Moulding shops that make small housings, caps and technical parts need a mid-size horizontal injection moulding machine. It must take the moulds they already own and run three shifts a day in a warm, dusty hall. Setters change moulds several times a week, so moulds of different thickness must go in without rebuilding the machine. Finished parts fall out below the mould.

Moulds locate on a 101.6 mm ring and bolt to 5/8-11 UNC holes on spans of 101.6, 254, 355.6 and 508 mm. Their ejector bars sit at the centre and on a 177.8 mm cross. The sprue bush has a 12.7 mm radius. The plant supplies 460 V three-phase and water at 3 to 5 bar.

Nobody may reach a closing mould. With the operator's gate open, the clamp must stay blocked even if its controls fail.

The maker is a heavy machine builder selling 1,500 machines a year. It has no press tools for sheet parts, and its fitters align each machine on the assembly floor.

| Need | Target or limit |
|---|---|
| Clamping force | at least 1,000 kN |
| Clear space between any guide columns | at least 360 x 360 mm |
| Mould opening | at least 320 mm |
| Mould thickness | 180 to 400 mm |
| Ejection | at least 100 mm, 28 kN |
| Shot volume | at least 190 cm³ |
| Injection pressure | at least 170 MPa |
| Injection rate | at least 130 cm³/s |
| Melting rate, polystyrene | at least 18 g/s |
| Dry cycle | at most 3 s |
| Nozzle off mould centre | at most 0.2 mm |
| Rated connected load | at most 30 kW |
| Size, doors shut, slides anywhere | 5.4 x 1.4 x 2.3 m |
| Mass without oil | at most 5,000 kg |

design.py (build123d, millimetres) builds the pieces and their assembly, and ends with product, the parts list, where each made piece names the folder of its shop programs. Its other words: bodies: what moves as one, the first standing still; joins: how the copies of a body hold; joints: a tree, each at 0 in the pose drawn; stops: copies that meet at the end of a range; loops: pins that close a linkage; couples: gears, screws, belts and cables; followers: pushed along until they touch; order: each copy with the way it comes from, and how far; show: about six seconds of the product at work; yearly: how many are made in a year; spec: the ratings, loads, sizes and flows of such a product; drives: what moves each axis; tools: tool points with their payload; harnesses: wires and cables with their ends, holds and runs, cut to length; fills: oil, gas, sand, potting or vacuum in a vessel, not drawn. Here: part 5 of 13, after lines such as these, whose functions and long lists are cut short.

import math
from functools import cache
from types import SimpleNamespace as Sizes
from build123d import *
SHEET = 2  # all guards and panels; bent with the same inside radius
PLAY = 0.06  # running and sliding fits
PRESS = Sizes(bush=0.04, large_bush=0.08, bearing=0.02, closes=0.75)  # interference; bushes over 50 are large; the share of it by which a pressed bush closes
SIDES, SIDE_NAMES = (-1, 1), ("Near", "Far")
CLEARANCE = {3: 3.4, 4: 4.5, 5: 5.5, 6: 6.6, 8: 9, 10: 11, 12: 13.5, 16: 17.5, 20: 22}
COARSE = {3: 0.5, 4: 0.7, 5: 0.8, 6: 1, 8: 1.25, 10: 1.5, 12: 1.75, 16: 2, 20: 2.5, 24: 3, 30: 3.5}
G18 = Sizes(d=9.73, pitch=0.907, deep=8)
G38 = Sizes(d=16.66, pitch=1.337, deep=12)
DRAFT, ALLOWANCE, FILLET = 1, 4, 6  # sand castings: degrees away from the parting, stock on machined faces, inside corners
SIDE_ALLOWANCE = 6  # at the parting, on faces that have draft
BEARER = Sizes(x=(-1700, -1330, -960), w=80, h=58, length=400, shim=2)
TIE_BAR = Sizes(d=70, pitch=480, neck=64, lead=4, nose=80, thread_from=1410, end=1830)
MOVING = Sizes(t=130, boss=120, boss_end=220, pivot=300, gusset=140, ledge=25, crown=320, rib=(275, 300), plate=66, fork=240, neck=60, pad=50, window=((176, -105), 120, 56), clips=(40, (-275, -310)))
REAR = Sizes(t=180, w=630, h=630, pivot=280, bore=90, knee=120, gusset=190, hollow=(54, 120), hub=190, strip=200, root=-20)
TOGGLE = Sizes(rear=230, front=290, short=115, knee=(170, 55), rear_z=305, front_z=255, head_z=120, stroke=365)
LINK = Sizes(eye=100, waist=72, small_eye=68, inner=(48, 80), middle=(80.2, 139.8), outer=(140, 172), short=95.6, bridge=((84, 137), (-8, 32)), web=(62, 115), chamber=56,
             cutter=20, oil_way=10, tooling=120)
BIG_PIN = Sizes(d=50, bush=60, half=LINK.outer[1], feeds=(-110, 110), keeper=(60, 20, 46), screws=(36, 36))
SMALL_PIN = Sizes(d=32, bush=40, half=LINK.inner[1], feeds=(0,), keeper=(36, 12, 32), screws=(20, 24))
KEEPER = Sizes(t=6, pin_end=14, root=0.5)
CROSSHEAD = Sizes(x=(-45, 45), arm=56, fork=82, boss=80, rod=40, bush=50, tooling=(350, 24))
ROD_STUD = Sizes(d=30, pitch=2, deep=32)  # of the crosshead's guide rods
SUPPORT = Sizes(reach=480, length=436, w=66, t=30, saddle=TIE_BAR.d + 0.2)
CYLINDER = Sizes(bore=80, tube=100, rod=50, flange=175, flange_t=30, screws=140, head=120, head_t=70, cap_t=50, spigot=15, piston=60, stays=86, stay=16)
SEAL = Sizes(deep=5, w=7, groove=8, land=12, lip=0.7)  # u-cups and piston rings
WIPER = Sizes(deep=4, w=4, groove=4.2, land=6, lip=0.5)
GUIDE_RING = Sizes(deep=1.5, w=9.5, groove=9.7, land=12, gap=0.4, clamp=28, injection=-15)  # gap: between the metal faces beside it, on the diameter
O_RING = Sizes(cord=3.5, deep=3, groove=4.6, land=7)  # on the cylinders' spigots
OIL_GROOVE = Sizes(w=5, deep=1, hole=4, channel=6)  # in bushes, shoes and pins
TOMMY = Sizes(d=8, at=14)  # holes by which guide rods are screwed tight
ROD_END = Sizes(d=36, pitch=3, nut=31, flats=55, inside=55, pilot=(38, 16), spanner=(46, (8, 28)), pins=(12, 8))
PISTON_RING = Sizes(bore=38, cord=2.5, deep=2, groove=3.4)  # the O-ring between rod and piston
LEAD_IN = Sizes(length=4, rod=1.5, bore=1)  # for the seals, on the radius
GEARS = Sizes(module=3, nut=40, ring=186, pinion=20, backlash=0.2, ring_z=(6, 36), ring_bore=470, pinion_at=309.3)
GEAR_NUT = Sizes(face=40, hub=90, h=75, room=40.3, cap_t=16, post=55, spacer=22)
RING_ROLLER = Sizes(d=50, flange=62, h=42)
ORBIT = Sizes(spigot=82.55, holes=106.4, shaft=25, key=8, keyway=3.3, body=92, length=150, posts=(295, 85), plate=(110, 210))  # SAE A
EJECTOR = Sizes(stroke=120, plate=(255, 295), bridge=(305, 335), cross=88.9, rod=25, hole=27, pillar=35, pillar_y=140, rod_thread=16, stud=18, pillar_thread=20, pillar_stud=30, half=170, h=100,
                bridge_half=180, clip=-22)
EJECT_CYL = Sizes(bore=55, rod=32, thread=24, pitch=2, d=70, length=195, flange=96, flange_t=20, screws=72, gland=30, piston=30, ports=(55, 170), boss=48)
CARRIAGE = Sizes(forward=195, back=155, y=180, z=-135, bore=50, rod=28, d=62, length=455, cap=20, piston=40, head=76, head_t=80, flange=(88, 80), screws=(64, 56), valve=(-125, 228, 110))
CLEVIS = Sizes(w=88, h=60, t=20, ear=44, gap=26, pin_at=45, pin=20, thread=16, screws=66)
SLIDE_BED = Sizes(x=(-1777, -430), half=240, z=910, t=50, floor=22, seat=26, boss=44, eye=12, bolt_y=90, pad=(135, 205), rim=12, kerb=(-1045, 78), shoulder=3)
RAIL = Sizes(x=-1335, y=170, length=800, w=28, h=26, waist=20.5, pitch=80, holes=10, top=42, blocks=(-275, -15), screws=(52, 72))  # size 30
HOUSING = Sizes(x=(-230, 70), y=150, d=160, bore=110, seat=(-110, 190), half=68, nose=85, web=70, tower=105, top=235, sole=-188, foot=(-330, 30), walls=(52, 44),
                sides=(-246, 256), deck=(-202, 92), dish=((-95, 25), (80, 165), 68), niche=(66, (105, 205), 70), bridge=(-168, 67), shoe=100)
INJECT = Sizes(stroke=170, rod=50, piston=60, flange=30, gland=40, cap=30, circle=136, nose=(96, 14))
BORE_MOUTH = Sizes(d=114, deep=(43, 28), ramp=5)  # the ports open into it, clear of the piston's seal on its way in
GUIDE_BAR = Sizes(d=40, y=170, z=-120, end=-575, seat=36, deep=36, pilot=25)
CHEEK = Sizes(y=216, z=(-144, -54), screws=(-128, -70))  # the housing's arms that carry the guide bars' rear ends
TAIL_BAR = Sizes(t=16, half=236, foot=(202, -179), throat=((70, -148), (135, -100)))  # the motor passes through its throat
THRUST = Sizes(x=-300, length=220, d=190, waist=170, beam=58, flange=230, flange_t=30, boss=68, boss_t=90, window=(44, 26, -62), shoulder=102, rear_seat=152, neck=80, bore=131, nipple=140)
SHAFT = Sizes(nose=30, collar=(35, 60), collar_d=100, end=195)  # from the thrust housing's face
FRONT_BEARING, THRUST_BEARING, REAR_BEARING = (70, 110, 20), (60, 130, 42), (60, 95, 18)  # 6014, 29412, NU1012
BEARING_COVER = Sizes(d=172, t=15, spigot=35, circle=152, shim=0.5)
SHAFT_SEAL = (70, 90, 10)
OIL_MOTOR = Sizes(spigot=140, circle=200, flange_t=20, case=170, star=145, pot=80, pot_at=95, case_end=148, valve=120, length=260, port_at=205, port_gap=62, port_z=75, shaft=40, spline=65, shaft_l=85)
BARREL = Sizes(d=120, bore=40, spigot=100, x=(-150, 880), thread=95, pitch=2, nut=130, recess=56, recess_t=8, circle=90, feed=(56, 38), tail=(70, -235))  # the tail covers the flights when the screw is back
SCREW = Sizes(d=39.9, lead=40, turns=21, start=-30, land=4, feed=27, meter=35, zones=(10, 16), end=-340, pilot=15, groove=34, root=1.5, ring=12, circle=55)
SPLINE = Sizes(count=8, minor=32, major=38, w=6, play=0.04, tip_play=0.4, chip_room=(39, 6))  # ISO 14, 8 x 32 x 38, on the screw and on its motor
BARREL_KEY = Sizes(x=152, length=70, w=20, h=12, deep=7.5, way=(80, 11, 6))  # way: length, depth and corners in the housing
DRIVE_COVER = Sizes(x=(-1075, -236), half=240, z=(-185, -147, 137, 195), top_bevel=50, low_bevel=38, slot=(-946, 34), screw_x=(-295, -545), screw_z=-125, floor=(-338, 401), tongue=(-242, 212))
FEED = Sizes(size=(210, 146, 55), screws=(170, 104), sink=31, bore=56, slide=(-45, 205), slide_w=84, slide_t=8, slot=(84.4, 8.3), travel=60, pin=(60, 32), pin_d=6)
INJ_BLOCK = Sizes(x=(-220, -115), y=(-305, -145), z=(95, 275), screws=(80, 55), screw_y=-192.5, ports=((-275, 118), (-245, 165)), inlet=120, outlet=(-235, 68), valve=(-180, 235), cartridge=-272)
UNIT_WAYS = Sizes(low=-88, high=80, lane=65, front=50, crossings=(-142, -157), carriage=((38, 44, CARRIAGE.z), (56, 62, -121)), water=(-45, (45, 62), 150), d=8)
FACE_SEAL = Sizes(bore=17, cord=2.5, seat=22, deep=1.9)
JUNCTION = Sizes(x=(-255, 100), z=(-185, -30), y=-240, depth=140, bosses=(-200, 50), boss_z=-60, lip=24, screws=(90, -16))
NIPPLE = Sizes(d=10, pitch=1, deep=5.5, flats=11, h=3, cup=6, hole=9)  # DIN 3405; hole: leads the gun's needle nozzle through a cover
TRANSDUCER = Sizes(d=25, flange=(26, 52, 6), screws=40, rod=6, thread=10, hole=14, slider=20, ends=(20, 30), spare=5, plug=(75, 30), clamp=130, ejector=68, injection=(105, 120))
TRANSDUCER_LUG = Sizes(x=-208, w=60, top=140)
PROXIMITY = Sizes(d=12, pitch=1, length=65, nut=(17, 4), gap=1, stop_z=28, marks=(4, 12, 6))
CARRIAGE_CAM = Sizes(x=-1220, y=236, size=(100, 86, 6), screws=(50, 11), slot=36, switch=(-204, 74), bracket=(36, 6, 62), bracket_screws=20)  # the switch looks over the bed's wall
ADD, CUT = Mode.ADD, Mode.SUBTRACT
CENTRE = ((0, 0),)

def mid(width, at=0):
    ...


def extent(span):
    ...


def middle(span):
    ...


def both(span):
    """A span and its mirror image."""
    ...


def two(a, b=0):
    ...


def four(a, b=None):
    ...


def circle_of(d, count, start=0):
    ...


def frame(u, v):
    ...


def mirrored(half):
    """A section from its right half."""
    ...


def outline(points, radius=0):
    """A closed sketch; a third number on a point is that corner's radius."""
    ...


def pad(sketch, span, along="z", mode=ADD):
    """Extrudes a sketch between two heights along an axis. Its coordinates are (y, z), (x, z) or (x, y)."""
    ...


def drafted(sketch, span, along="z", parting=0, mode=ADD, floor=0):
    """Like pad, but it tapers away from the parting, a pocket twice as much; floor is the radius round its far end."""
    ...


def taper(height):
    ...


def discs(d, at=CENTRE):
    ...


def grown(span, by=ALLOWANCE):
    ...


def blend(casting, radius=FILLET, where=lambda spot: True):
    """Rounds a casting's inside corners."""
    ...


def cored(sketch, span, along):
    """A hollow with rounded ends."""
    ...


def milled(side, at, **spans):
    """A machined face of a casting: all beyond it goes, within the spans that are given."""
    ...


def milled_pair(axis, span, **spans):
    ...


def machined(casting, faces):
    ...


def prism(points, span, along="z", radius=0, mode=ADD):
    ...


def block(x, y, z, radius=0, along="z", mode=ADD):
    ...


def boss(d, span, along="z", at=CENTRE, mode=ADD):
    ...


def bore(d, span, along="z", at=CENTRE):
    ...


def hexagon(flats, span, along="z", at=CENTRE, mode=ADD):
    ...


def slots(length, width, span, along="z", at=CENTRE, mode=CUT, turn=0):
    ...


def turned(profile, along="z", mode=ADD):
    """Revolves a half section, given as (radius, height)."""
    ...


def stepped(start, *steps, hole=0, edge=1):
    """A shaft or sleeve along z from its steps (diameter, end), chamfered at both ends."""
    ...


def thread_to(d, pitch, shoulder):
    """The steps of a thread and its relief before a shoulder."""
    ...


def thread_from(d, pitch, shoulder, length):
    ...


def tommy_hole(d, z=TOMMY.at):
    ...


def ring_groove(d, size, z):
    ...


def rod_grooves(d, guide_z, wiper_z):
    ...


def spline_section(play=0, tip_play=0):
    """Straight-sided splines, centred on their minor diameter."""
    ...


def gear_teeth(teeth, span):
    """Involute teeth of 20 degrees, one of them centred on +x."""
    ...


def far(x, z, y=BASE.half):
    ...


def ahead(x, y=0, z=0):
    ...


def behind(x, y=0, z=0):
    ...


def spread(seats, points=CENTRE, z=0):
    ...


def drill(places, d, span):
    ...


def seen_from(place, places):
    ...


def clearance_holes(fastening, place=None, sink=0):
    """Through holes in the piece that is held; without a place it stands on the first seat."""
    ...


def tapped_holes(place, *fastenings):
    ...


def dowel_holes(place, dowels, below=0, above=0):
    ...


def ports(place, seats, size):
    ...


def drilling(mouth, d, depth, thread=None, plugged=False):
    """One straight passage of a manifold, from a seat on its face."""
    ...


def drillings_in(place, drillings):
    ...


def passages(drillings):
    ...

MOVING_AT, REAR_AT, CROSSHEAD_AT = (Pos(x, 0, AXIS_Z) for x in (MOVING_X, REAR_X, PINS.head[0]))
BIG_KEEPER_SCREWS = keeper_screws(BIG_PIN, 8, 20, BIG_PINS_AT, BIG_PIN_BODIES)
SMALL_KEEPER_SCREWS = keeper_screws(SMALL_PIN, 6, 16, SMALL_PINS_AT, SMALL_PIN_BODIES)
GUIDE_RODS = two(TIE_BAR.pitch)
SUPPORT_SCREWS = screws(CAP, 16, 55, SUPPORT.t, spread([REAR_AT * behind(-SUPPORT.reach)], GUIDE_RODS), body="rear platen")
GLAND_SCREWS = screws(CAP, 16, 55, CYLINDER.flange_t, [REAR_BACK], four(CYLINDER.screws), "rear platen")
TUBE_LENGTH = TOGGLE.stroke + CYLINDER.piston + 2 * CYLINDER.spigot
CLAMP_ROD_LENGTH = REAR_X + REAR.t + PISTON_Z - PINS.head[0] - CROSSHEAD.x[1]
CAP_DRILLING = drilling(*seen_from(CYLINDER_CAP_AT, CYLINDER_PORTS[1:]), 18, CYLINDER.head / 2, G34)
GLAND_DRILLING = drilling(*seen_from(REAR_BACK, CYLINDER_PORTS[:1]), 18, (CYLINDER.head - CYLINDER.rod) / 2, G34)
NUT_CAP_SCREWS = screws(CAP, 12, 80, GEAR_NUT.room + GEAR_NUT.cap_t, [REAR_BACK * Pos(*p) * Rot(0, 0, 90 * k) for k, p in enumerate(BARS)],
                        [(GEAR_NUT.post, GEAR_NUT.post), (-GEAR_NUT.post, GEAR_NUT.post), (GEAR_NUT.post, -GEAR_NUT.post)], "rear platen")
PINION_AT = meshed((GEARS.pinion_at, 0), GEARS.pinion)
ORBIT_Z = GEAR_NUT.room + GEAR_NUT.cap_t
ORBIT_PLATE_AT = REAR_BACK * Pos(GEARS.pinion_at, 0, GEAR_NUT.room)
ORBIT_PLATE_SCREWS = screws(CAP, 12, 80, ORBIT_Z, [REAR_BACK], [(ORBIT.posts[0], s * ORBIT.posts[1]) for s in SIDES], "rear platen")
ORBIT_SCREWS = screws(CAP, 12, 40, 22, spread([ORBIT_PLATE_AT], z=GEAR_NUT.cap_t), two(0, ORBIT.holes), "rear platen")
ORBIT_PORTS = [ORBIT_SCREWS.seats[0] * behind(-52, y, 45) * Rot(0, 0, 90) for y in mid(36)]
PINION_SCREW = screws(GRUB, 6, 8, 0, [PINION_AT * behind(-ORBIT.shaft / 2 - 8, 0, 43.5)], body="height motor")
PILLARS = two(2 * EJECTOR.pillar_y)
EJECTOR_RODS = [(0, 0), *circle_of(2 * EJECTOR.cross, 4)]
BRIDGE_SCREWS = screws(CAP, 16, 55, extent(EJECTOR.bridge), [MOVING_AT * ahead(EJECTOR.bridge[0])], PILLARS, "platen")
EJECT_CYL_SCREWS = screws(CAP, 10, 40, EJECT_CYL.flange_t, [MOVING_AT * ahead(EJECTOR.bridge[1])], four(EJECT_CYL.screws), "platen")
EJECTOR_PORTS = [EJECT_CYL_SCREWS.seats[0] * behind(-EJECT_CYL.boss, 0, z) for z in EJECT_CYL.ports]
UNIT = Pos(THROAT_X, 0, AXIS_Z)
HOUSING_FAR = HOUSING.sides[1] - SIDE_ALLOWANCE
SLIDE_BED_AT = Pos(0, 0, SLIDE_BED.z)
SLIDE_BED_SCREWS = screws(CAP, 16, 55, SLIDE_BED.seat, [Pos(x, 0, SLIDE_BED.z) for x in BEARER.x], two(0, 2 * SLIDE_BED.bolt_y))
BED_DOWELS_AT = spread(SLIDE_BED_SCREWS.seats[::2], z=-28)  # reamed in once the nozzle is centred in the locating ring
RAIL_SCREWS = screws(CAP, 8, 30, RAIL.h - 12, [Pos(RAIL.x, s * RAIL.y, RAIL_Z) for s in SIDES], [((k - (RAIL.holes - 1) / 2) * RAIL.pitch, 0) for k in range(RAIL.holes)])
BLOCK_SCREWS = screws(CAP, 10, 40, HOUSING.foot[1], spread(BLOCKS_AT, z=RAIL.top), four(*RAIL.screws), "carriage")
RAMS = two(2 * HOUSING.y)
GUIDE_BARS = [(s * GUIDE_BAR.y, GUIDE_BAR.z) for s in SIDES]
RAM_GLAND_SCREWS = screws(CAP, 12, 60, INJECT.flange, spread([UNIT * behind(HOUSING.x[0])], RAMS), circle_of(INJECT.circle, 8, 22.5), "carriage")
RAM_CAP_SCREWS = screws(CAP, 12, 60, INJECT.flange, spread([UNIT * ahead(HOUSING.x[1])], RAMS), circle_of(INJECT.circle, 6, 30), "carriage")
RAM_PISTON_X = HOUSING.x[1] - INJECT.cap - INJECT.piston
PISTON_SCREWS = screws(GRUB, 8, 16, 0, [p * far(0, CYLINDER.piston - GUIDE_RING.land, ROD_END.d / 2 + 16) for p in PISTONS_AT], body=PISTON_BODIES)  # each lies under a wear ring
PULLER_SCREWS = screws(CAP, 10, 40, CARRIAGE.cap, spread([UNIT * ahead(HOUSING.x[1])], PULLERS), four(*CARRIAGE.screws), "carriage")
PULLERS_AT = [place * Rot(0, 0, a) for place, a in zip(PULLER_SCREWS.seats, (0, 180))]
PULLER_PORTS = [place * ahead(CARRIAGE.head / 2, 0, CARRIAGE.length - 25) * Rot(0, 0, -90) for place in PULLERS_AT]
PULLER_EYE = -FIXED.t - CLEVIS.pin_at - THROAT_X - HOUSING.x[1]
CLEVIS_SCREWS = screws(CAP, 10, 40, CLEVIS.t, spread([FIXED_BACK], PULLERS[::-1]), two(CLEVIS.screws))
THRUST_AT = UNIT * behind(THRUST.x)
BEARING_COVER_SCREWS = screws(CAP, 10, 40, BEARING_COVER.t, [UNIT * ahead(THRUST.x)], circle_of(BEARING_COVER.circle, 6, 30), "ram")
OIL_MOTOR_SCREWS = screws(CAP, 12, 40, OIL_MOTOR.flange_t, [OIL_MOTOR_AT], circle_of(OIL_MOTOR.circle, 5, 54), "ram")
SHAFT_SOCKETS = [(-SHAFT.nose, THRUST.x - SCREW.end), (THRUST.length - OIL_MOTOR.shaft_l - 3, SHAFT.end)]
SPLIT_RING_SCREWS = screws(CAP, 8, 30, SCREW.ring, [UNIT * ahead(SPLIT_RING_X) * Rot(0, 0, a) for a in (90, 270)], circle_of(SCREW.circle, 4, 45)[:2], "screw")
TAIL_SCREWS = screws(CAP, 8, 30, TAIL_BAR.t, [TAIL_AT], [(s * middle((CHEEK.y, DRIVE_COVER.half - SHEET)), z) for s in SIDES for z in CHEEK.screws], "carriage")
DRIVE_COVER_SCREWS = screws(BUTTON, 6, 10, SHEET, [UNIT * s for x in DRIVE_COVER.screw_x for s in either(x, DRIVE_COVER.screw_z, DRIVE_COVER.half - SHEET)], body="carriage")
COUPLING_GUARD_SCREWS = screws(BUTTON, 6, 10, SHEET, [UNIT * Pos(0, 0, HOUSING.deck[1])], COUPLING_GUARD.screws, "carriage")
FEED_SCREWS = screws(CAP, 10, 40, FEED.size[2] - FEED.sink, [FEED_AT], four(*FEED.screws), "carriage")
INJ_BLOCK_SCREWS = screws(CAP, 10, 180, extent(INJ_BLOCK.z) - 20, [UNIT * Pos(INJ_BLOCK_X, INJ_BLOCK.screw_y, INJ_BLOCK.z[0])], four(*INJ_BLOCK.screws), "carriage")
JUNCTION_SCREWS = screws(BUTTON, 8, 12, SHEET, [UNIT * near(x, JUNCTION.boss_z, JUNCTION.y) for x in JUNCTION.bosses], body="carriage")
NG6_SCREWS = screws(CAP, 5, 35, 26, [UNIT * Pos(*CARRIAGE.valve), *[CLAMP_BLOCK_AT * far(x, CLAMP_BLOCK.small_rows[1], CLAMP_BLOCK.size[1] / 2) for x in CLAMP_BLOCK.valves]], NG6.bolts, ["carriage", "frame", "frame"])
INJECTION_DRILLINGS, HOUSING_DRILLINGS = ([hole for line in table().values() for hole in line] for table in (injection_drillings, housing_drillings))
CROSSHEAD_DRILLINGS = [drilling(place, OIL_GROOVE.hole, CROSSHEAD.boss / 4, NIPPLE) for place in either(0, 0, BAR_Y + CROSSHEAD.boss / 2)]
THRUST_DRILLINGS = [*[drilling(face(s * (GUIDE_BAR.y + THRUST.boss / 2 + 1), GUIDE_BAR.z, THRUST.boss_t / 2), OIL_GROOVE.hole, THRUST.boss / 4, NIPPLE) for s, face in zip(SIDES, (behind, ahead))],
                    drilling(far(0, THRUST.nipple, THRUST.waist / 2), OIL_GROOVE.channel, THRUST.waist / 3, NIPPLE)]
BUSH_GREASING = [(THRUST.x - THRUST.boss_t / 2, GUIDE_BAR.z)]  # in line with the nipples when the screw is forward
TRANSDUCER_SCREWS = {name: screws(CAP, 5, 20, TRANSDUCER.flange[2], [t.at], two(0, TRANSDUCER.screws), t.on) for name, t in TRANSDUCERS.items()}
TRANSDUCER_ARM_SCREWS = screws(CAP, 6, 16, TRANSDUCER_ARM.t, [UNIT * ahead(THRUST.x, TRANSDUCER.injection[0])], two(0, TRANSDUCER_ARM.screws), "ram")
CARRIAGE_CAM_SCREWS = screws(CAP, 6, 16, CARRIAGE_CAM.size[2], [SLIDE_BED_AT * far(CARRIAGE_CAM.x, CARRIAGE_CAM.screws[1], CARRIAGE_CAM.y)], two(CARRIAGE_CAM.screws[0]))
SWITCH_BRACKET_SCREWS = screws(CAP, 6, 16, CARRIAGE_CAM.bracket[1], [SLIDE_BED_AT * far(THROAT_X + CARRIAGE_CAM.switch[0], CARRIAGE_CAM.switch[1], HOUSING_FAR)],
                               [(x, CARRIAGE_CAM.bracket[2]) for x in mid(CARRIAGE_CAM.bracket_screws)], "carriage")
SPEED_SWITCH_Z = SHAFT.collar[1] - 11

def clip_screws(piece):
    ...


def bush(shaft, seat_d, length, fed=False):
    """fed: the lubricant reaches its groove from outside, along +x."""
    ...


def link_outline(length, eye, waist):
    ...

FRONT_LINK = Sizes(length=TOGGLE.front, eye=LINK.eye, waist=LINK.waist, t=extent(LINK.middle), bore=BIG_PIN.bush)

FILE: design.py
SHORT_LINK = Sizes(length=TOGGLE.short, eye=LINK.small_eye, waist=SMALL_PIN.bush, t=LINK.short, bore=SMALL_PIN.bush)


def link_casting(size):
    with BuildPart() as casting:
        drafted(link_outline(size.length, size.eye, size.waist), grown(mid(size.t)))
    return casting.part


def plain_link(size):
    with BuildPart() as link:
        machined(link_casting(size), milled_pair("z", mid(size.t)))
        bore(size.bore, mid(size.t), at=[(0, 0), (size.length, 0)])
    return link.part


def make_front_link():
    return plain_link(FRONT_LINK)


def make_short_link():
    with BuildPart() as link:
        add(plain_link(SHORT_LINK))
        bore(LINK.oil_way, (-LINK.small_eye, TOGGLE.short), "x")  # leads the knee's oil on to the crosshead's pin
    return link.part


def make_link_bush():
    return bush(BIG_PIN.d, BIG_PIN.bush, extent(LINK.middle))


def make_short_link_bush():
    return bush(SMALL_PIN.d, SMALL_PIN.bush, LINK.short, fed=True)


def pin_drillings(size):
    """Oil enters at the keeper's end and leaves into the groove of each bush."""
    end = size.half + KEEPER.pin_end
    return [drilling(Pos(0, 0, end), OIL_GROOVE.channel, end - size.feeds[0] + OIL_GROOVE.hole, G18), *[drilling(far(0, z, size.d / 2), OIL_GROOVE.hole, size.d / 2) for z in size.feeds]]


def toggle_pin(size):
    with BuildPart() as pin:
        stepped(-size.half, (size.d - 0.02, size.half + KEEPER.pin_end), edge=2)
        block(mid(size.d), (size.keeper[1] - KEEPER.root, size.d), (size.half, size.half + KEEPER.t + 0.2), KEEPER.root, "x", CUT)  # the keeper's slot
        passages(pin_drillings(size))
    return pin.part


def make_toggle_pin():
    return toggle_pin(BIG_PIN)


def make_crosshead_pin():
    return toggle_pin(SMALL_PIN)


def keeper(size, fastening):
    with BuildPart() as plate:
        block(mid(size.keeper[0]), size.keeper[1:], (0, KEEPER.t), 3)
        clearance_holes(fastening)
    return plate.part


def make_toggle_pin_keeper():
    return keeper(BIG_PIN, BIG_KEEPER_SCREWS)


def make_crosshead_pin_keeper():
    return keeper(SMALL_PIN, SMALL_KEEPER_SCREWS)


def crosshead_casting():
    c, r = CROSSHEAD, LINK.small_eye / 2
    (inner, outer), tip = grown(LINK.inner), TOGGLE.head_z + r
    quarter = [(TIE_BAR.pitch / 2, c.arm / 2), (outer, c.arm / 2, 2 * FILLET), (outer, tip + 1), (inner, tip + 1), (inner, c.fork - 2 * FILLET, FILLET)]
    with BuildPart() as casting:
        drafted(outline(mirrored([*[(y, -z, *radius) for y, z, *radius in quarter[::-1]], *quarter])), mid(2 * r), "x")
        slots(2 * tip, 2 * r, mid(TIE_BAR.pitch), "y", mode=Mode.INTERSECT, turn=90)
        drafted(discs(c.boss, [*GUIDE_RODS, *CENTRE]), grown(c.x), "x")
        blend(casting, FILLET / 2)
    return casting.part


CROSSHEAD_SLOTS = [mid(2 * LINK.inner[0]), *both((LINK.inner[1], LINK.inner[1] + 20))]
CROSSHEAD_FACES = [*milled_pair("x", CROSSHEAD.x), *[face for y in CROSSHEAD_SLOTS for face in milled_pair("z", mid(2 * CROSSHEAD.fork), y=y)]]


def make_crosshead():
    with BuildPart() as head:
        machined(crosshead_casting(), CROSSHEAD_FACES)
        bore(CROSSHEAD.bush, CROSSHEAD.x, "x", GUIDE_RODS)
        bore(ROD_END.d + 0.2, CROSSHEAD.x, "x")
        bore(SMALL_PIN.d, mid(2 * SMALL_PIN.half), "y", two(0, 2 * TOGGLE.head_z))
        bore(TRANSDUCER.rod, (LINK.small_eye / 2 - TRANSDUCER.thread - 3, LINK.small_eye / 2), "x", [(TRANSDUCER.clamp, 0)])
        bore(CLEARANCE[6], CROSSHEAD.x, "x", four(*CROSSHEAD.tooling))  # tooling holes
        passages(CROSSHEAD_DRILLINGS)
        tapped_holes(CROSSHEAD_AT, SMALL_KEEPER_SCREWS)
    return head.part


def make_guide_bush():
    return bush(CROSSHEAD.rod, CROSSHEAD.bush, extent(CROSSHEAD.x), fed=True)


def make_guide_rod():
    with BuildPart() as rod:
        stepped(-ROD_STUD.deep, *thread_to(ROD_STUD.d, ROD_STUD.pitch, 0), (CROSSHEAD.rod, SUPPORT.reach), edge=2)
        tommy_hole(CROSSHEAD.rod)
        bore(SUPPORT_SCREWS.d, (SUPPORT.reach - 30, SUPPORT.reach))
    return rod.part


def guide_support_casting():
    with BuildPart() as casting:
        drafted(outline(four(SUPPORT.w, SUPPORT.length)), grown((0, SUPPORT.t)), parting=SUPPORT.t / 2)
    return casting.part


def make_guide_support():  # rides between two tie bars and carries a guide rod's free end
    with BuildPart() as support:
        machined(guide_support_casting(), milled_pair("z", (0, SUPPORT.t)))
        bore(SUPPORT.saddle, (0, SUPPORT.t), at=two(0, TIE_BAR.pitch))
        clearance_holes(SUPPORT_SCREWS)
    return support.part


# ---------------------------------------------------------------- clamp: cylinder
def clamp_gland_casting():
    with BuildPart() as casting:
        c = CYLINDER
        drafted(outline(four(c.flange), 15), grown((0, c.flange_t)), parting=-ALLOWANCE)
        drafted(outline(frame((-c.head / 2 - ALLOWANCE, c.head / 2), mid(c.head)), 15), (c.flange_t, c.head_t + ALLOWANCE))
        for d, span in ((REAR.bore, (-c.spigot - ALLOWANCE, 0)), (c.bore, (c.head_t, c.head_t + c.spigot + ALLOWANCE))):
            drafted(discs(d + 2 * ALLOWANCE), span)
        blend(casting, FILLET / 2)
    return casting.part


def make_clamp_gland():
    with BuildPart() as gland:
        c = CYLINDER
        machined(clamp_gland_casting(), [milled("-x", -c.head / 2, x=(-c.flange, -c.head / 2), z=(c.flange_t, c.flange))])
        prism(four(2 * c.flange), (0, c.head_t), mode=Mode.INTERSECT)
        stepped(-c.spigot, (REAR.bore - PLAY, c.head_t), (c.bore - PLAY, c.head_t + c.spigot))
        bore(c.rod + GUIDE_RING.gap, (-c.spigot, c.head_t + c.spigot))
        rod_grooves(c.rod, GUIDE_RING.clamp, WIPER.land - c.spigot)
        ring_groove(c.bore, O_RING, c.head_t + O_RING.land)
        bore(c.rod + 10, (c.flange_t + 10, c.head_t + c.spigot))  # oil passes along the rod
        bore(c.stay, (c.head_t - 28, c.head_t), at=four(c.stays))
        passages([GLAND_DRILLING])
        clearance_holes(GLAND_SCREWS, sink=c.head_t)
    return gland.part


def make_clamp_tube():
    with BuildPart() as tube:
        stepped(0, (CYLINDER.tube, TUBE_LENGTH), hole=CYLINDER.bore)
        for z, s in ((0, 1), (TUBE_LENGTH, -1)):  # lead-ins for the seals
            turned([(CYLINDER.bore / 2, z), (CYLINDER.bore / 2 + 1, z), (CYLINDER.bore / 2, z + 3 * s)], mode=CUT)
    return tube.part


def make_clamp_cap():
    with BuildPart() as cap:
        c = CYLINDER
        prism(four(c.head), (0, c.cap_t), radius=3)
        stepped(-c.spigot, (c.bore - PLAY, c.spigot))
        ring_groove(c.bore, O_RING, -O_RING.land)
        bore(CLEARANCE[c.stay], (0, c.cap_t), at=four(c.stays))
        bore(24, (-c.spigot, c.cap_t - 14))
        passages([CAP_DRILLING])
    return cap.part


def make_stay_rod():
    with BuildPart() as rod:
        stepped(-24, (CYLINDER.stay, TUBE_LENGTH + CYLINDER.cap_t + 20))
    return rod.part


def rod_blank(d, length, spigot):
    """Its shoulder at z = 0 bears on the part that it drives; the piston sits on the pilot and screws onto the far end."""
    with BuildPart() as rod:
        (pilot, seat), neck = ROD_END.pilot, d / 2 - LEAD_IN.rod
        stepped(-spigot - ROD_END.nut - 3, (ROD_END.d, 0), (d, length), (pilot - PLAY, length + seat), *thread_from(ROD_END.d, ROD_END.pitch, length + seat, ROD_END.inside - seat), edge=2)
        for z, s in ((0, 1), (length, -1)):
            turned([(neck, z), (d / 2, z), (d / 2, z + s * LEAD_IN.length)], mode=CUT)
    return rod.part


def piston_rod(d, length, spigot):
    with BuildPart() as rod:
        add(rod_blank(d, length, spigot))
        flats, span = ROD_END.spanner
        for y in both((flats / 2, d)):
            block(mid(d), y, span, mode=CUT)
    return rod.part


def piston(d, length):
    with BuildPart() as disc:
        stepped(0, (d - GUIDE_RING.gap, length), hole=ROD_END.d, edge=2)
        for size, z in ((GUIDE_RING, GUIDE_RING.land), (SEAL, length / 2), (GUIDE_RING, length - GUIDE_RING.land)):
            ring_groove(d, size, z)
        (pilot, seat), (pin, deep) = ROD_END.pilot, ROD_END.pins
        bore(pilot, (0, seat + 1))
        bore(pilot + 2 * PISTON_RING.deep, mid(PISTON_RING.groove, seat / 2))
        bore(pin, (length - deep, length), at=circle_of((d + ROD_END.d) / 2 - 2, 4, 45))  # for a pin spanner
        bore(PISTON_SCREWS.d, (0, d), "y", [(0, length - GUIDE_RING.land)])
    return disc.part


def seal_ring(inside, size=SEAL):
    """Drawn free: its lip stands into the rod or the bore."""
    with BuildPart() as seal:
        turned([(r, z, 1) for r, z in frame((inside / 2, inside / 2 + size.deep + size.lip), mid(size.w))])
    return seal.part


def make_rod_seal():
    return seal_ring(CYLINDER.rod - 2 * SEAL.lip)


def make_rod_wiper():
    return seal_ring(CYLINDER.rod - 2 * WIPER.lip, WIPER)


def make_tie_bar_wiper():
    return seal_ring(TIE_BAR.d - 2 * WIPER.lip, WIPER)


def guide_ring(inside, outside):
    with BuildPart() as ring:
        turned(frame((inside / 2, outside / 2), mid(GUIDE_RING.w)))
    return ring.part


def make_rod_guide_ring():
    return guide_ring(CYLINDER.rod + PLAY, CYLINDER.rod + 2 * GUIDE_RING.deep)


def make_wear_ring(d):
    return guide_ring(d - 2 * GUIDE_RING.deep, d - PLAY)


def o_ring(d):
    with BuildPart() as ring:
        Torus((d + O_RING.cord) / 2 - O_RING.deep, O_RING.cord / 2)
    return ring.part


def make_clamp_tube_seal():
    return o_ring(CYLINDER.bore)


def make_injection_bore_seal():
    return o_ring(BORE_MOUTH.d)


def make_clamp_piston_seal():
    return seal_ring(CYLINDER.bore - 2 * SEAL.deep)


def make_injection_piston_seal():
    return seal_ring(HOUSING.bore - 2 * SEAL.deep)


def make_clamp_rod():
    return piston_rod(CYLINDER.rod, CLAMP_ROD_LENGTH, extent(CROSSHEAD.x))


def make_clamp_piston():
    return piston(CYLINDER.bore, CYLINDER.piston)


# ---------------------------------------------------------------- clamp: mould height drive
def make_geared_nut():
    with BuildPart() as nut:
        gear_teeth(GEARS.nut, (2, GEAR_NUT.face - 2))
        stepped(0, (GEAR_NUT.hub + 18, GEAR_NUT.face), (GEAR_NUT.hub - 0.2, GEAR_NUT.h))
        bore(TIE_BAR.d, (0, GEAR_NUT.h))  # Tr70x4
    return nut.part


def make_nut_cap():
    with BuildPart() as cap:
        r = GEAR_NUT.post + 12
        prism([(r, r), (-r, r), (-r, -20), (-20, -r), (r, -r)], (0, GEAR_NUT.cap_t), radius=12)
        bore(GEAR_NUT.hub, (0, GEAR_NUT.cap_t))
        bore(CLEARANCE[NUT_CAP_SCREWS.d], (0, GEAR_NUT.cap_t), at=NUT_CAP_SCREWS.holes)
    return cap.part


def make_cap_spacer():
    with BuildPart() as spacer:
        stepped(0, (GEAR_NUT.spacer, GEAR_NUT.room), hole=CLEARANCE[NUT_CAP_SCREWS.d], edge=0.5)
    return spacer.part


def make_ring_gear():
    with BuildPart() as ring:
        gear_teeth(GEARS.ring, GEARS.ring_z)
        bore(GEARS.ring_bore, GEARS.ring_z)
    return ring.part


def make_ring_roller():
    with BuildPart() as roller:
        stepped(0, (RING_ROLLER.flange, GEARS.ring_z[0] - 0.2), (RING_ROLLER.d, GEARS.ring_z[1] + 0.2), (RING_ROLLER.flange, RING_ROLLER.h), hole=12.2)
    return roller.part


def make_height_pinion():
    with BuildPart() as pinion:
        gear_teeth(GEARS.pinion, (4, 38))
        boss(42, (38, 49))
        bore(ORBIT.shaft, (4, 49))
        block((0, ORBIT.shaft / 2 + ORBIT.keyway), mid(ORBIT.key), (4, 49), mode=CUT)  # keyed hub 25
        drill(seen_from(PINION_AT, PINION_SCREW.places), PINION_SCREW.d, (-10, 2))
    return pinion.part


def make_height_motor_plate():
    with BuildPart() as plate:
        prism(four(*ORBIT.plate), (0, GEAR_NUT.cap_t), radius=15)
        bore(ORBIT.spigot + 0.05, (0, GEAR_NUT.cap_t))  # SAE A mount
        clearance_holes(ORBIT_PLATE_SCREWS, ORBIT_PLATE_AT)
        tapped_holes(ORBIT_PLATE_AT, ORBIT_SCREWS, *clip_screws("Height motor plate"))
    return plate.part


def make_height_motor():
    with BuildPart() as motor:
        prism([(0, -82, 14), (62, 0, 45), (0, 82, 14), (-62, 0, 45)], (0, ORBIT_SCREWS.grip))
        stepped(-6.4, (ORBIT.spigot, 80), (ORBIT.body, ORBIT.length))
        block((-52, 0), mid(66), (22, 68), 4)
        ports(ORBIT_SCREWS.seats[0], ORBIT_PORTS, G38)
        bore(ORBIT.shaft + PLAY, (-6.4, 40))
        clearance_holes(ORBIT_SCREWS)
    return motor.part


def keyed_shaft(d, span, key, key_span):
    """A motor's or pump's shaft as sold, with its key: width, and height above the shaft."""
    with BuildPart() as shaft:
        stepped(span[0], (d - 0.02, span[1]))
        slots(extent(key_span), key[0] - 0.02, (0, d / 2 + key[1]), "x", [(0, middle(key_span))], ADD, 90)
    return shaft.part


def make_height_motor_shaft():
    return keyed_shaft(ORBIT.shaft, (5, ORBIT_Z + 40), (ORBIT.key, 3), (8, 40))


# ---------------------------------------------------------------- clamp: ejector
def make_ejector_plate():
    with BuildPart() as plate:
        t, arm = extent(EJECTOR.plate), EJECTOR.cross + 22
        prism(mirrored([(24, -arm), (50, -50), (EJECTOR.half, -30), (EJECTOR.half, 30), (50, 50), (24, arm)]), (0, t), radius=15)
        bore(EJECTOR.pillar + 7, (0, t), at=PILLARS)
        bore(EJECTOR.rod_thread, (0, t), at=EJECTOR_RODS)
        bore(EJECT_CYL.thread, (EJECTOR.stud, t))
        bore(TRANSDUCER.rod, (t - TRANSDUCER.thread - 3, t), at=[(TRANSDUCER.ejector, 0)])
    return plate.part


def make_ejector_bush():
    return bush(EJECTOR.pillar, EJECTOR.pillar + 7, extent(EJECTOR.plate))


def make_ejector_rod():
    with BuildPart() as rod:
        e = EJECTOR
        stepped(0, (e.rod, e.plate[0]), *thread_from(e.rod_thread, COARSE[e.rod_thread], e.plate[0], e.stud))
        tommy_hole(e.rod, e.plate[0] - TOMMY.at)
    return rod.part


def make_ejector_pillar():
    with BuildPart() as pillar:
        length = EJECTOR.bridge[0] - MOVING.t
        stepped(-EJECTOR.pillar_stud, *thread_to(EJECTOR.pillar_thread, COARSE[EJECTOR.pillar_thread], 0), (EJECTOR.pillar, length))
        tommy_hole(EJECTOR.pillar)
        bore(BRIDGE_SCREWS.d, (length - 30, length))
    return pillar.part


def make_ejector_bridge():
    with BuildPart() as bridge:
        prism(four(2 * EJECTOR.bridge_half, EJECTOR.h), (0, extent(EJECTOR.bridge)))
        bore(EJECT_CYL.rod + 4, (0, extent(EJECTOR.bridge)))
        clearance_holes(BRIDGE_SCREWS)
        bore(TRANSDUCER.hole, (0, extent(EJECTOR.bridge)), at=[(TRANSDUCER.ejector, 0)])
        tapped_holes(BRIDGE_SCREWS.seats[0], EJECT_CYL_SCREWS, TRANSDUCER_SCREWS["Ejector"], *clip_screws("Ejector bridge"))
    return bridge.part


def make_ejector_cylinder():
    with BuildPart() as case:
        c = EJECT_CYL
        prism(four(c.flange), (0, c.flange_t), radius=10)
        stepped(0, (c.d, c.length), edge=3)
        boss(28, (-c.boss, 0), "x", [(0, z) for z in c.ports])
        ports(EJECT_CYL_SCREWS.seats[0], EJECTOR_PORTS, G38)
        bore(c.rod + PLAY, (0, c.gland))
        bore(c.bore, (c.gland, c.gland + EJECTOR.stroke + c.piston))
        clearance_holes(EJECT_CYL_SCREWS)
    return case.part


def make_ejector_cylinder_rod():
    with BuildPart() as rod:
        c, shoulder = EJECT_CYL, EJECTOR.plate[1] - EJECTOR.bridge[1]
        stepped(shoulder - EJECTOR.stud, (c.thread, shoulder), (c.rod, c.gland + EJECTOR.stroke), (c.bore - PLAY, c.gland + EJECTOR.stroke + c.piston))
    return rod.part


# ---------------------------------------------------------------- injection unit: carriage
RAIL_PADS = [(grown(mid(RAIL.length, RAIL.x), 5), y) for y in both(SLIDE_BED.pad)]


def slide_bed_casting():
    with BuildPart() as casting:
        b, sole = SLIDE_BED, -ALLOWANCE
        (start, kerb), inside, outside = b.kerb, grown(b.x, -b.rim), grown(b.x)
        drafted(outline(frame(b.x, mid(2 * b.half)), 10), (sole, kerb), parting=sole)
        drafted(outline(frame(inside, mid(2 * (b.half - b.rim))), 20), (b.floor, kerb), parting=kerb, mode=CUT)  # catches leak oil
        prism([(outside[0], sole), (outside[1], sole), (outside[1], b.t), (inside[1] - 25, b.t, FILLET), (inside[1] - 45, kerb), (start + 5, kerb), (start, b.t, FILLET), (outside[0], b.t)],
              mid(3 * b.half), "y", mode=Mode.INTERSECT)
        for x, y in RAIL_PADS:
            drafted(outline(frame(x, y), 10), (b.floor, b.t + ALLOWANCE))
        drafted(discs(b.boss, [(x, y) for x in BEARER.x for y in mid(2 * b.bolt_y)]), (b.floor, b.seat + ALLOWANCE))
        blend(casting)
    return casting.part


RAIL_SEATS = [grown(RAIL_PADS[0][1]), (SLIDE_BED.pad[0] - ALLOWANCE, RAIL.y + RAIL.w / 2)]  # the far rail lies against a shoulder and the near one is set by it
SLIDE_BED_FACES = [milled("-z", 0), *[milled("+z", z, x=grown(RAIL_PADS[0][0]), y=y) for y, z in ((grown(SLIDE_BED.pad), SLIDE_BED.t + SLIDE_BED.shoulder), *[(y, SLIDE_BED.t) for y in RAIL_SEATS])],
                   *[milled("+z", SLIDE_BED.seat, x=mid(2 * SLIDE_BED.boss, x), y=mid(2 * SLIDE_BED.bolt_y + 1.5 * SLIDE_BED.boss)) for x in BEARER.x],
                   milled("+y", CARRIAGE_CAM.y, x=mid(CARRIAGE_CAM.size[0] + CARRIAGE_CAM.slot, CARRIAGE_CAM.x))]


def make_slide_bed():
    with BuildPart() as bed:
        machined(slide_bed_casting(), SLIDE_BED_FACES)
        bore(SLIDE_BED.eye, (0, SLIDE_BED.floor), at=[(x, 0) for x in grown(SLIDE_BED.x, -250)])  # for eye bolts
        clearance_holes(SLIDE_BED_SCREWS, SLIDE_BED_AT)
        dowel_holes(SLIDE_BED_AT, BED_DOWELS_AT, above=FILLET)
        tapped_holes(SLIDE_BED_AT, RAIL_SCREWS, CARRIAGE_CAM_SCREWS)
    return bed.part


def rail_section(play):
    w, n, h = RAIL.w / 2 + play, RAIL.waist / 2 + play, RAIL.h
    return mirrored([(w, 0), (w, 0.45 * h), (n, 0.58 * h), (n, 0.68 * h), (w, 0.8 * h), (w, h + play)])


def make_guide_rail():  # rail 30
    with BuildPart() as rail:
        prism(rail_section(0), mid(RAIL.length), "x")
        clearance_holes(RAIL_SCREWS, sink=12)
    return rail.part


def make_guide_block():  # flange block 30
    with BuildPart() as carriage:
        block(mid(97.4), mid(58), (6, RAIL.top - 2))
        block(mid(70), mid(90), (RAIL.top - 16, RAIL.top))
        prism(rail_section(0.1), mid(100), "x", mode=CUT)
        bore(BLOCK_SCREWS.d, (RAIL.top - 16, RAIL.top), at=BLOCK_SCREWS.holes)
    return carriage.part


FOOT_TOP = HOUSING.sole + HOUSING.foot[1]
HOUSING_BAY = (HOUSING.x[0] + HOUSING.walls[0], HOUSING.x[1] - HOUSING.walls[1])


def injection_housing_casting():
    """Parted through the three bores; a core forms the bay under them, between the end walls."""
    h, stock, r, out = HOUSING, SIDE_ALLOWANCE, 2 * FILLET, 2 * HOUSING.y
    x, (edge, deck), sole, floor, (back, nose) = grown(h.x, stock), h.deck, h.sole - ALLOWANCE, FOOT_TOP + ALLOWANCE, grown(h.seat, stock)
    with BuildSketch() as bay:
        add(outline(frame(mid(2 * out), (2 * sole, 0))))
        for y, z in [(mid(2 * h.y), mid(2 * h.web)), *[(y, (sole - r, floor)) for y in both(mid(h.shoe, RAIL.y))]]:
            add(outline(frame(y, z)), mode=CUT)
        with Locations(*RAMS):
            Circle(h.d / 2, mode=CUT)
        fillet(bay.vertices(), FILLET + 2)
    with BuildSketch() as flank:
        add(outline(frame((-out, edge), (-h.d / 4, 2 * deck))))
        with Locations(*RAMS):
            Circle(h.d / 2, mode=CUT)
        fillet(flank.vertices(), FILLET + 2)
    with BuildPart() as cheeks:
        for y in both((CHEEK.y - ALLOWANCE, DRIVE_COVER.half + SHEET + 1)):
            drafted(outline(frame((GUIDE_BAR.end - stock, h.x[0] + r), y)), (sole, CHEEK.z[1]))
        prism([(2 * GUIDE_BAR.end, CHEEK.z[0]), (h.foot[0], CHEEK.z[0], FILLET), (h.foot[0] + 2, sole), (2 * GUIDE_BAR.end, sole)], mid(2 * out), "y", mode=CUT)
    with BuildPart() as casting:
        top = h.top + ALLOWANCE
        drafted(outline(frame((back, nose), mid(2 * h.half))), (-h.nose, top))
        prism([(back, -h.nose), (nose, -h.nose), (nose, h.nose), (h.tower + taper(top), h.nose, r), (h.tower, top), (taper(top) - h.tower, top), (-h.tower, h.nose)], mid(3 * h.half), "y", mode=Mode.INTERSECT)
        fillet(casting.edges().filter_by(lambda e: abs((p := e @ 0.5).Y) > 1 and 0 < p.X < h.seat[1] and 1 < abs(p.Z) < h.top), FILLET + 2)
        drafted(outline(frame(x, h.sides), r), (sole, deck))
        drafted(outline(frame((INJ_BLOCK.x[0], h.seat[0]), (h.sides[0], INJ_BLOCK.y[1]))), (0, INJ_BLOCK.z[0] + ALLOWANCE))
        drafted(outline(frame(mid(90, CARRIAGE.valve[0]), (CARRIAGE.valve[1] - 30, h.sides[1]))), (0, CARRIAGE.valve[2] + ALLOWANCE))
        drafted(outline(frame((h.x[0] + 2, TRANSDUCER_LUG.x + ALLOWANCE), mid(TRANSDUCER_LUG.w, TRANSDUCER.injection[0]))), (deck, TRANSDUCER_LUG.top))
        for s in SIDES:
            drafted(outline(frame((h.foot[0], h.x[0]), mid(h.shoe + r, s * RAIL.y))), (sole, floor))
        blend(casting, FILLET - 2)
        add(cheeks.part)
        cored(bay.sketch, HOUSING_BAY, "x")
        cored(flank.sketch, (h.seat[0] + r, HOUSING_BAY[1]), "x")
        for y in both(h.dish[1]):
            drafted(outline(frame(h.dish[0], y), r), (h.dish[2], deck), parting=deck, mode=CUT, floor=FILLET)
        for span in both((h.niche[0], h.seat[1])):
            cored(outline(frame(span, h.niche[1]), r), mid(h.niche[2]), "y")
        nut_room = [(-out, -h.half), (HOUSING_BAY[0] + 1, -h.half), (HOUSING_BAY[0] + 1, floor), (back, floor), (back, h.bridge[1]), h.bridge, (h.bridge[0], top), (-out, top)]
        cored(outline(nut_room, FILLET + 2), mid(2 * h.half), "y")
    return casting.part


HOUSING_FACES = [*milled_pair("z", (HOUSING.sole, HOUSING.top)), milled("+x", HOUSING.seat[1]), milled("-x", HOUSING.x[0], z=(CHEEK.z[1] + 5, HOUSING.top)), milled("-x", GUIDE_BAR.end),
                 *[milled("+x", HOUSING.x[1], y=y) for y in both((HOUSING.half + 1, 2 * RAIL.y))], milled("+z", FOOT_TOP, x=(2 * HOUSING.foot[0], HOUSING.x[0]), y=mid(2 * CHEEK.y)),
                 milled("+z", INJ_BLOCK.z[0], y=(INJ_BLOCK.y[0], -HOUSING.tower)), milled("+z", CARRIAGE.valve[2], y=(HOUSING.y, 2 * HOUSING.y)), *milled_pair("y", (JUNCTION.y, HOUSING_FAR)),
                 milled("-y", INJ_BLOCK.outlet[0], z=(INJ_BLOCK.outlet[1] - 30, HOUSING.top)), *milled_pair("y", mid(2 * (DRIVE_COVER.half - SHEET)), x=(2 * GUIDE_BAR.end, HOUSING.x[0])),
                 milled("+x", TRANSDUCER_LUG.x, y=mid(TRANSDUCER_LUG.w + 2, TRANSDUCER.injection[0]), z=(HOUSING.deck[1] + FILLET, HOUSING.top))]
BLOCK_SEAT = frame(mid(RAIL.screws[0] + 22, RAIL.blocks[1]), (FOOT_TOP, FOOT_TOP + 40))
BARREL_KEYWAY = frame(mid(BARREL_KEY.w), (-BARREL.spigot / 2 - BARREL_KEY.way[1], -BARREL.spigot / 3))


def make_injection_housing():
    with BuildPart() as housing:
        h = HOUSING
        machined(injection_housing_casting(), HOUSING_FACES)
        prism(BLOCK_SEAT, h.sides, "y", mode=CUT)
        bore(h.bore, h.x, "x", RAMS)
        for face, x, deep in zip((behind, ahead), h.x, BORE_MOUTH.deep):
            mouths = spread([face(x)], RAMS)
            drill(mouths, BORE_MOUTH.d, (-deep, 0))
            with Locations(*spread(mouths, z=-LEAD_IN.length / 2)):
                Cone(BORE_MOUTH.d / 2, BORE_MOUTH.d / 2 + LEAD_IN.bore, LEAD_IN.length, mode=CUT)
            with Locations(*spread(mouths, z=-deep - BORE_MOUTH.ramp / 2)):
                Cone(h.bore / 2, BORE_MOUTH.d / 2, BORE_MOUTH.ramp, mode=CUT)
        bore(BARREL.spigot, h.seat, "x")
        prism(BARREL_KEYWAY, (h.seat[1] - BARREL_KEY.way[0], h.seat[1]), "x", BARREL_KEY.way[2], CUT)
        bore(BARREL.nut + 2, (h.x[0], h.seat[0]), "x")
        bore(FEED.bore, (0, h.top))
        bore(GUIDE_BAR.seat, (h.x[0], h.x[0] + GUIDE_BAR.deep + 2), "x", GUIDE_BARS)
        bore(NIPPLE.hole, h.sides, "y", BUSH_GREASING)
        bore(FEED.pin_d, (h.top - 13, h.top), at=[FEED.pin])
        bore(TRANSDUCER.hole, (h.x[0], TRANSDUCER_LUG.x), "x", [TRANSDUCER.injection])
        passages(drillings_in(UNIT, HOUSING_DRILLINGS))
        clearance_holes(BLOCK_SCREWS, UNIT)
        tapped_holes(UNIT, RAM_GLAND_SCREWS, RAM_CAP_SCREWS, PULLER_SCREWS, FEED_SCREWS, INJ_BLOCK_SCREWS, JUNCTION_SCREWS, DRIVE_COVER_SCREWS, NG6_SCREWS,
                     TRANSDUCER_SCREWS["Injection"], SWITCH_BRACKET_SCREWS, TAIL_SCREWS, COUPLING_GUARD_SCREWS, *clip_screws("Injection housing"))
    return housing.part


def cylinder_cover(spigot, hole=0):
    """The oil enters the bore round its nose."""
    d, length = INJECT.nose
    stepped(-spigot, (d, length - spigot), (BORE_MOUTH.d - PLAY, 0), (HOUSING.d, INJECT.flange), hole=hole, edge=2)
    ring_groove(BORE_MOUTH.d, O_RING, -O_RING.land)

def make_injection_gland():
    with BuildPart() as gland:
        cylinder_cover(INJECT.gland, INJECT.rod + GUIDE_RING.gap)
        rod_grooves(INJECT.rod, GUIDE_RING.injection, INJECT.flange - WIPER.land)
        clearance_holes(RAM_GLAND_SCREWS)
    return gland.part


def make_injection_cap():
    with BuildPart() as cap:
        cylinder_cover(INJECT.cap)
        clearance_holes(RAM_CAP_SCREWS)
    return cap.part


def make_injection_piston():
    return piston(HOUSING.bore, INJECT.piston)


def make_injection_rod():
    return piston_rod(INJECT.rod, RAM_PISTON_X - THRUST.x, THRUST.boss_t)


def make_guide_bar():  # pressed into the housing; its pilot lies in the tail bar
    with BuildPart() as bar:
        length = HOUSING.x[0] - GUIDE_BAR.end
        stepped(-GUIDE_BAR.deep, (GUIDE_BAR.seat + PRESS.bush, 0), (GUIDE_BAR.d, length - 1), (GUIDE_BAR.pilot - PLAY / 2, length + TAIL_BAR.t + 2), edge=2)
    return bar.part


def make_tail_bar():
    with BuildPart() as bar:
        b, (low, top) = TAIL_BAR, CHEEK.z
        prism(mirrored([b.foot, (b.half, low), (b.half, top), (b.throat[1][0], top), *b.throat[::-1]]), (0, b.t), radius=8)
        bore(GUIDE_BAR.pilot, (0, b.t), at=GUIDE_BARS)
        clearance_holes(TAIL_SCREWS)
    return bar.part


def make_carriage_cylinder():
    with BuildPart() as case:
        c = CARRIAGE
        prism(four(*c.flange), (0, c.cap), radius=8)
        boss(c.d, (0, c.length))
        prism(four(c.head), (c.length - c.head_t, c.length), radius=14)
        ports(PULLERS_AT[0], PULLER_PORTS[:1], G38)
        bore(UNIT_WAYS.d, (0, c.cap))  # the piston's side is fed through the flange, inside an O-ring
        bore(FACE_SEAL.seat, (0, FACE_SEAL.deep))
        bore(c.bore, (c.cap, c.cap + c.forward + c.back + c.piston))
        bore(c.rod + PLAY, (c.cap, c.length))
        clearance_holes(PULLER_SCREWS)
    return case.part


def make_carriage_cylinder_rod():
    with BuildPart() as rod:
        c = CARRIAGE
        stepped(c.cap + c.forward, (c.bore - PLAY, c.cap + c.forward + c.piston), (c.rod, PULLER_EYE - 190), (38, PULLER_EYE - 28))
        block(mid(CLEVIS.ear - 4), mid(CLEVIS.gap - 0.2), (PULLER_EYE - 45, PULLER_EYE + CLEVIS.pin_at - CLEVIS.t - 2), 3, "y")  # pushes on the clevis's floor, pulls on its pin
        bore(CLEVIS.pin + PLAY, mid(CLEVIS.gap), "y", [(0, PULLER_EYE)])
    return rod.part


def rod_clevis_casting():
    with BuildPart() as casting:
        c, r, sole, top = CLEVIS, CLEVIS.ear / 2, -ALLOWANCE / 2, CLEVIS.t + ALLOWANCE
        drafted(outline(mirrored([(c.w / 2, sole), (c.w / 2, top), (r, top, FILLET / 2), (r, c.pin_at + r, r - 1)])), grown(mid(c.h), ALLOWANCE / 2), "y")
    return casting.part


def make_rod_clevis():
    with BuildPart() as clevis:
        c, pin = CLEVIS, [(0, CLEVIS.pin_at)]
        machined(rod_clevis_casting(), [milled("-z", 0), *milled_pair("y", mid(c.h))])
        block(mid(c.w), mid(c.gap), (c.t + 2, c.pin_at + c.ear), mode=CUT)
        bore(c.pin, (0, c.h / 2), "y", pin)
        bore(c.thread, (-c.h / 2, 0), "y", pin)
        clearance_holes(CLEVIS_SCREWS, sink=c.t)
    return clevis.part


def make_clevis_pin():
    with BuildPart() as pin:
        stepped(-CLEVIS.h, (CLEVIS.thread, -(CLEVIS.h + CLEVIS.gap) / 2), (CLEVIS.pin - 0.04, 0), (30, 14))
        hexagon(10, (6, 14), mode=CUT)
    return pin.part


# ---------------------------------------------------------------- injection unit: screw drive
def thrust_housing_casting():
    """Parted through its axis and the beam, whose ends reach down to the guide bars."""
    t, r = THRUST, THRUST.boss / 2
    end, top, foot, stock = GUIDE_BAR.y + r, t.beam / 2, GUIDE_BAR.z - r, SIDE_ALLOWANCE
    with BuildPart() as beam:
        prism(mirrored([(end - 2 * r - 6, -top, 15), (end - 2 * r, foot, r - 1), (end, foot, r - 1), (end + taper(-foot), 0), (end, top, 25)]), mid(t.length))
        drafted(outline(frame(mid(3 * end), grown((0, t.boss_t), stock))), mid(3 * end), "y", mode=Mode.INTERSECT)
    with BuildPart() as casting:
        neck = t.length - t.flange_t
        turned([(0, -2 * stock), (t.d / 2, -2 * stock), (t.d / 2, t.shoulder + 10), (t.waist / 2, t.shoulder + 25, FILLET), (t.waist / 2, neck - 4, FILLET), (t.flange / 2, neck), (t.flange / 2, t.length + 2 * stock), (0, t.length + 2 * stock)])
        drafted(outline(frame(mid(3 * end), grown((0, t.length), stock))), mid(3 * end), "y", mode=Mode.INTERSECT)
        add(beam.part)
        blend(casting)
        slots(*t.window[:2], mid(2 * t.length), at=[(x, t.window[2]) for x, _ in GUIDE_BARS], turn=90)
        for d, places in ((CROSSHEAD.bush, GUIDE_BARS), (ROD_END.d, RAMS)):
            bore(d - 2 * ALLOWANCE, mid(2 * t.length), at=places)
    return casting.part


BEAM_BACK = frame((THRUST.flange / 2 + 1, 1.2 * THRUST.flange), (THRUST.boss_t, THRUST.length))  # turned away


def make_thrust_housing():
    with BuildPart() as housing:
        t = THRUST
        machined(thrust_housing_casting(), milled_pair("z", (0, t.length)))
        turned(BEAM_BACK, mode=CUT)
        bore(t.neck, (0, t.length))
        bore(t.bore, (0, t.shoulder))  # the thrust bearing's washer finds its own centre
        bore(REAR_BEARING[1] - PRESS.bearing, (t.rear_seat, t.length))  # the rollers float on their inner ring, so this bearing takes no thrust
        bore(OIL_MOTOR.spigot, (t.length - 12, t.length))
        bore(ROD_END.d + 0.2, (0, t.boss_t), at=RAMS)
        bore(CROSSHEAD.bush, (0, t.boss_t), at=GUIDE_BARS)
        bore(PROXIMITY.d, (0, t.d), "y", [(0, SPEED_SWITCH_Z)])
        passages(THRUST_DRILLINGS)
        tapped_holes(THRUST_AT, BEARING_COVER_SCREWS, TRANSDUCER_ARM_SCREWS)
        bore(OIL_MOTOR_SCREWS.d, (t.length - t.flange_t - FILLET, t.length), at=OIL_MOTOR_SCREWS.holes)
    return housing.part


def make_bearing_cover():
    with BuildPart() as cover:
        c = BEARING_COVER
        stepped(-c.spigot, (THRUST.bore - PLAY, c.shim), (c.d, c.t), hole=FRONT_BEARING[0] + 1)
        bore(FRONT_BEARING[1] - PRESS.bearing, (-c.spigot, FRONT_BEARING[2] - c.spigot))
        bore(SHAFT_SEAL[1], (c.t - SHAFT_SEAL[2], c.t))
        bore(FRONT_BEARING[1] - 12, (-c.spigot, FRONT_BEARING[2] - c.spigot + 2))
        clearance_holes(BEARING_COVER_SCREWS)
    return cover.part


def make_bearing_shim():  # picked on assembly, so that the front bearing just holds the thrust bearing together
    with BuildPart() as shim:
        boss(BEARING_COVER.d, (0, BEARING_COVER.shim))
        bore(THRUST.bore + 1, (0, BEARING_COVER.shim))
        clearance_holes(BEARING_COVER_SCREWS)
    return shim.part


def make_shaft_seal():
    with BuildPart() as seal:
        inside, outside, w = SHAFT_SEAL[0] / 2, SHAFT_SEAL[1] / 2 + 0.1, SHAFT_SEAL[2]
        turned([(inside + 2, 0), (outside, 0), (outside, w), (inside + 1, w), (inside - WIPER.lip, w / 3)])
    return seal.part


def make_drive_shaft():
    with BuildPart() as shaft:
        stepped(-SHAFT.nose, (FRONT_BEARING[0] + PRESS.bearing, SHAFT.collar[0]), (FRONT_BEARING[0] + 12, SHAFT.collar[0] + 3), (SHAFT.collar_d, SHAFT.collar[1]), (THRUST_BEARING[0] + PRESS.bearing, SHAFT.end))
        for span in SHAFT_SOCKETS:
            pad(spline_section(), span, mode=CUT)
        d, w = SPLINE.chip_room  # the broach runs out here
        for z in (SHAFT_SOCKETS[0][1] - w, SHAFT_SOCKETS[1][0]):
            bore(d, (z, z + w))
        bore(BARREL.bore, (-SHAFT.nose, SCREW.pilot + 1 - SHAFT.nose))
        count, d, deep = PROXIMITY.marks  # counted by the speed switch
        drill([Rot(0, 0, 360 * k / count) * ahead(SHAFT.collar_d / 2, 0, SPEED_SWITCH_Z) for k in range(count)], d, (-deep, 0))
        tapped_holes(THRUST_AT, SPLIT_RING_SCREWS)
    return shaft.part


def bearing_ring(size, outer):
    d, outside, width = size
    race = d + 0.32 * (outside - d)
    with BuildPart() as ring:
        stepped(0, (outside if outer else race, width), hole=race + 0.4 if outer else d, edge=0.3)
    return ring.part


def make_front_bearing_inner():
    return bearing_ring(FRONT_BEARING, False)


def make_front_bearing_outer():
    return bearing_ring(FRONT_BEARING, True)


def make_rear_bearing_inner():
    return bearing_ring(REAR_BEARING, False)


def make_rear_bearing_outer():
    return bearing_ring(REAR_BEARING, True)


def make_thrust_bearing_inner():
    with BuildPart() as ring:
        r, outside, width = THRUST_BEARING[0] / 2, THRUST_BEARING[1] / 2, THRUST_BEARING[2]
        turned([(r, 0), (outside - 6, 0), (outside - 6, width / 2), (r + 12, width - 6), (r, width - 6)])
    return ring.part


def make_thrust_bearing_outer():
    with BuildPart() as ring:
        r, outside, width = THRUST_BEARING[0] / 2, THRUST_BEARING[1] / 2, THRUST_BEARING[2]
        turned([(outside, width / 2), (outside, width), (r + 12 + PLAY, width), (r + 12 + PLAY, width - 6), (outside - 6 + PLAY, width / 2)])
    return ring.part
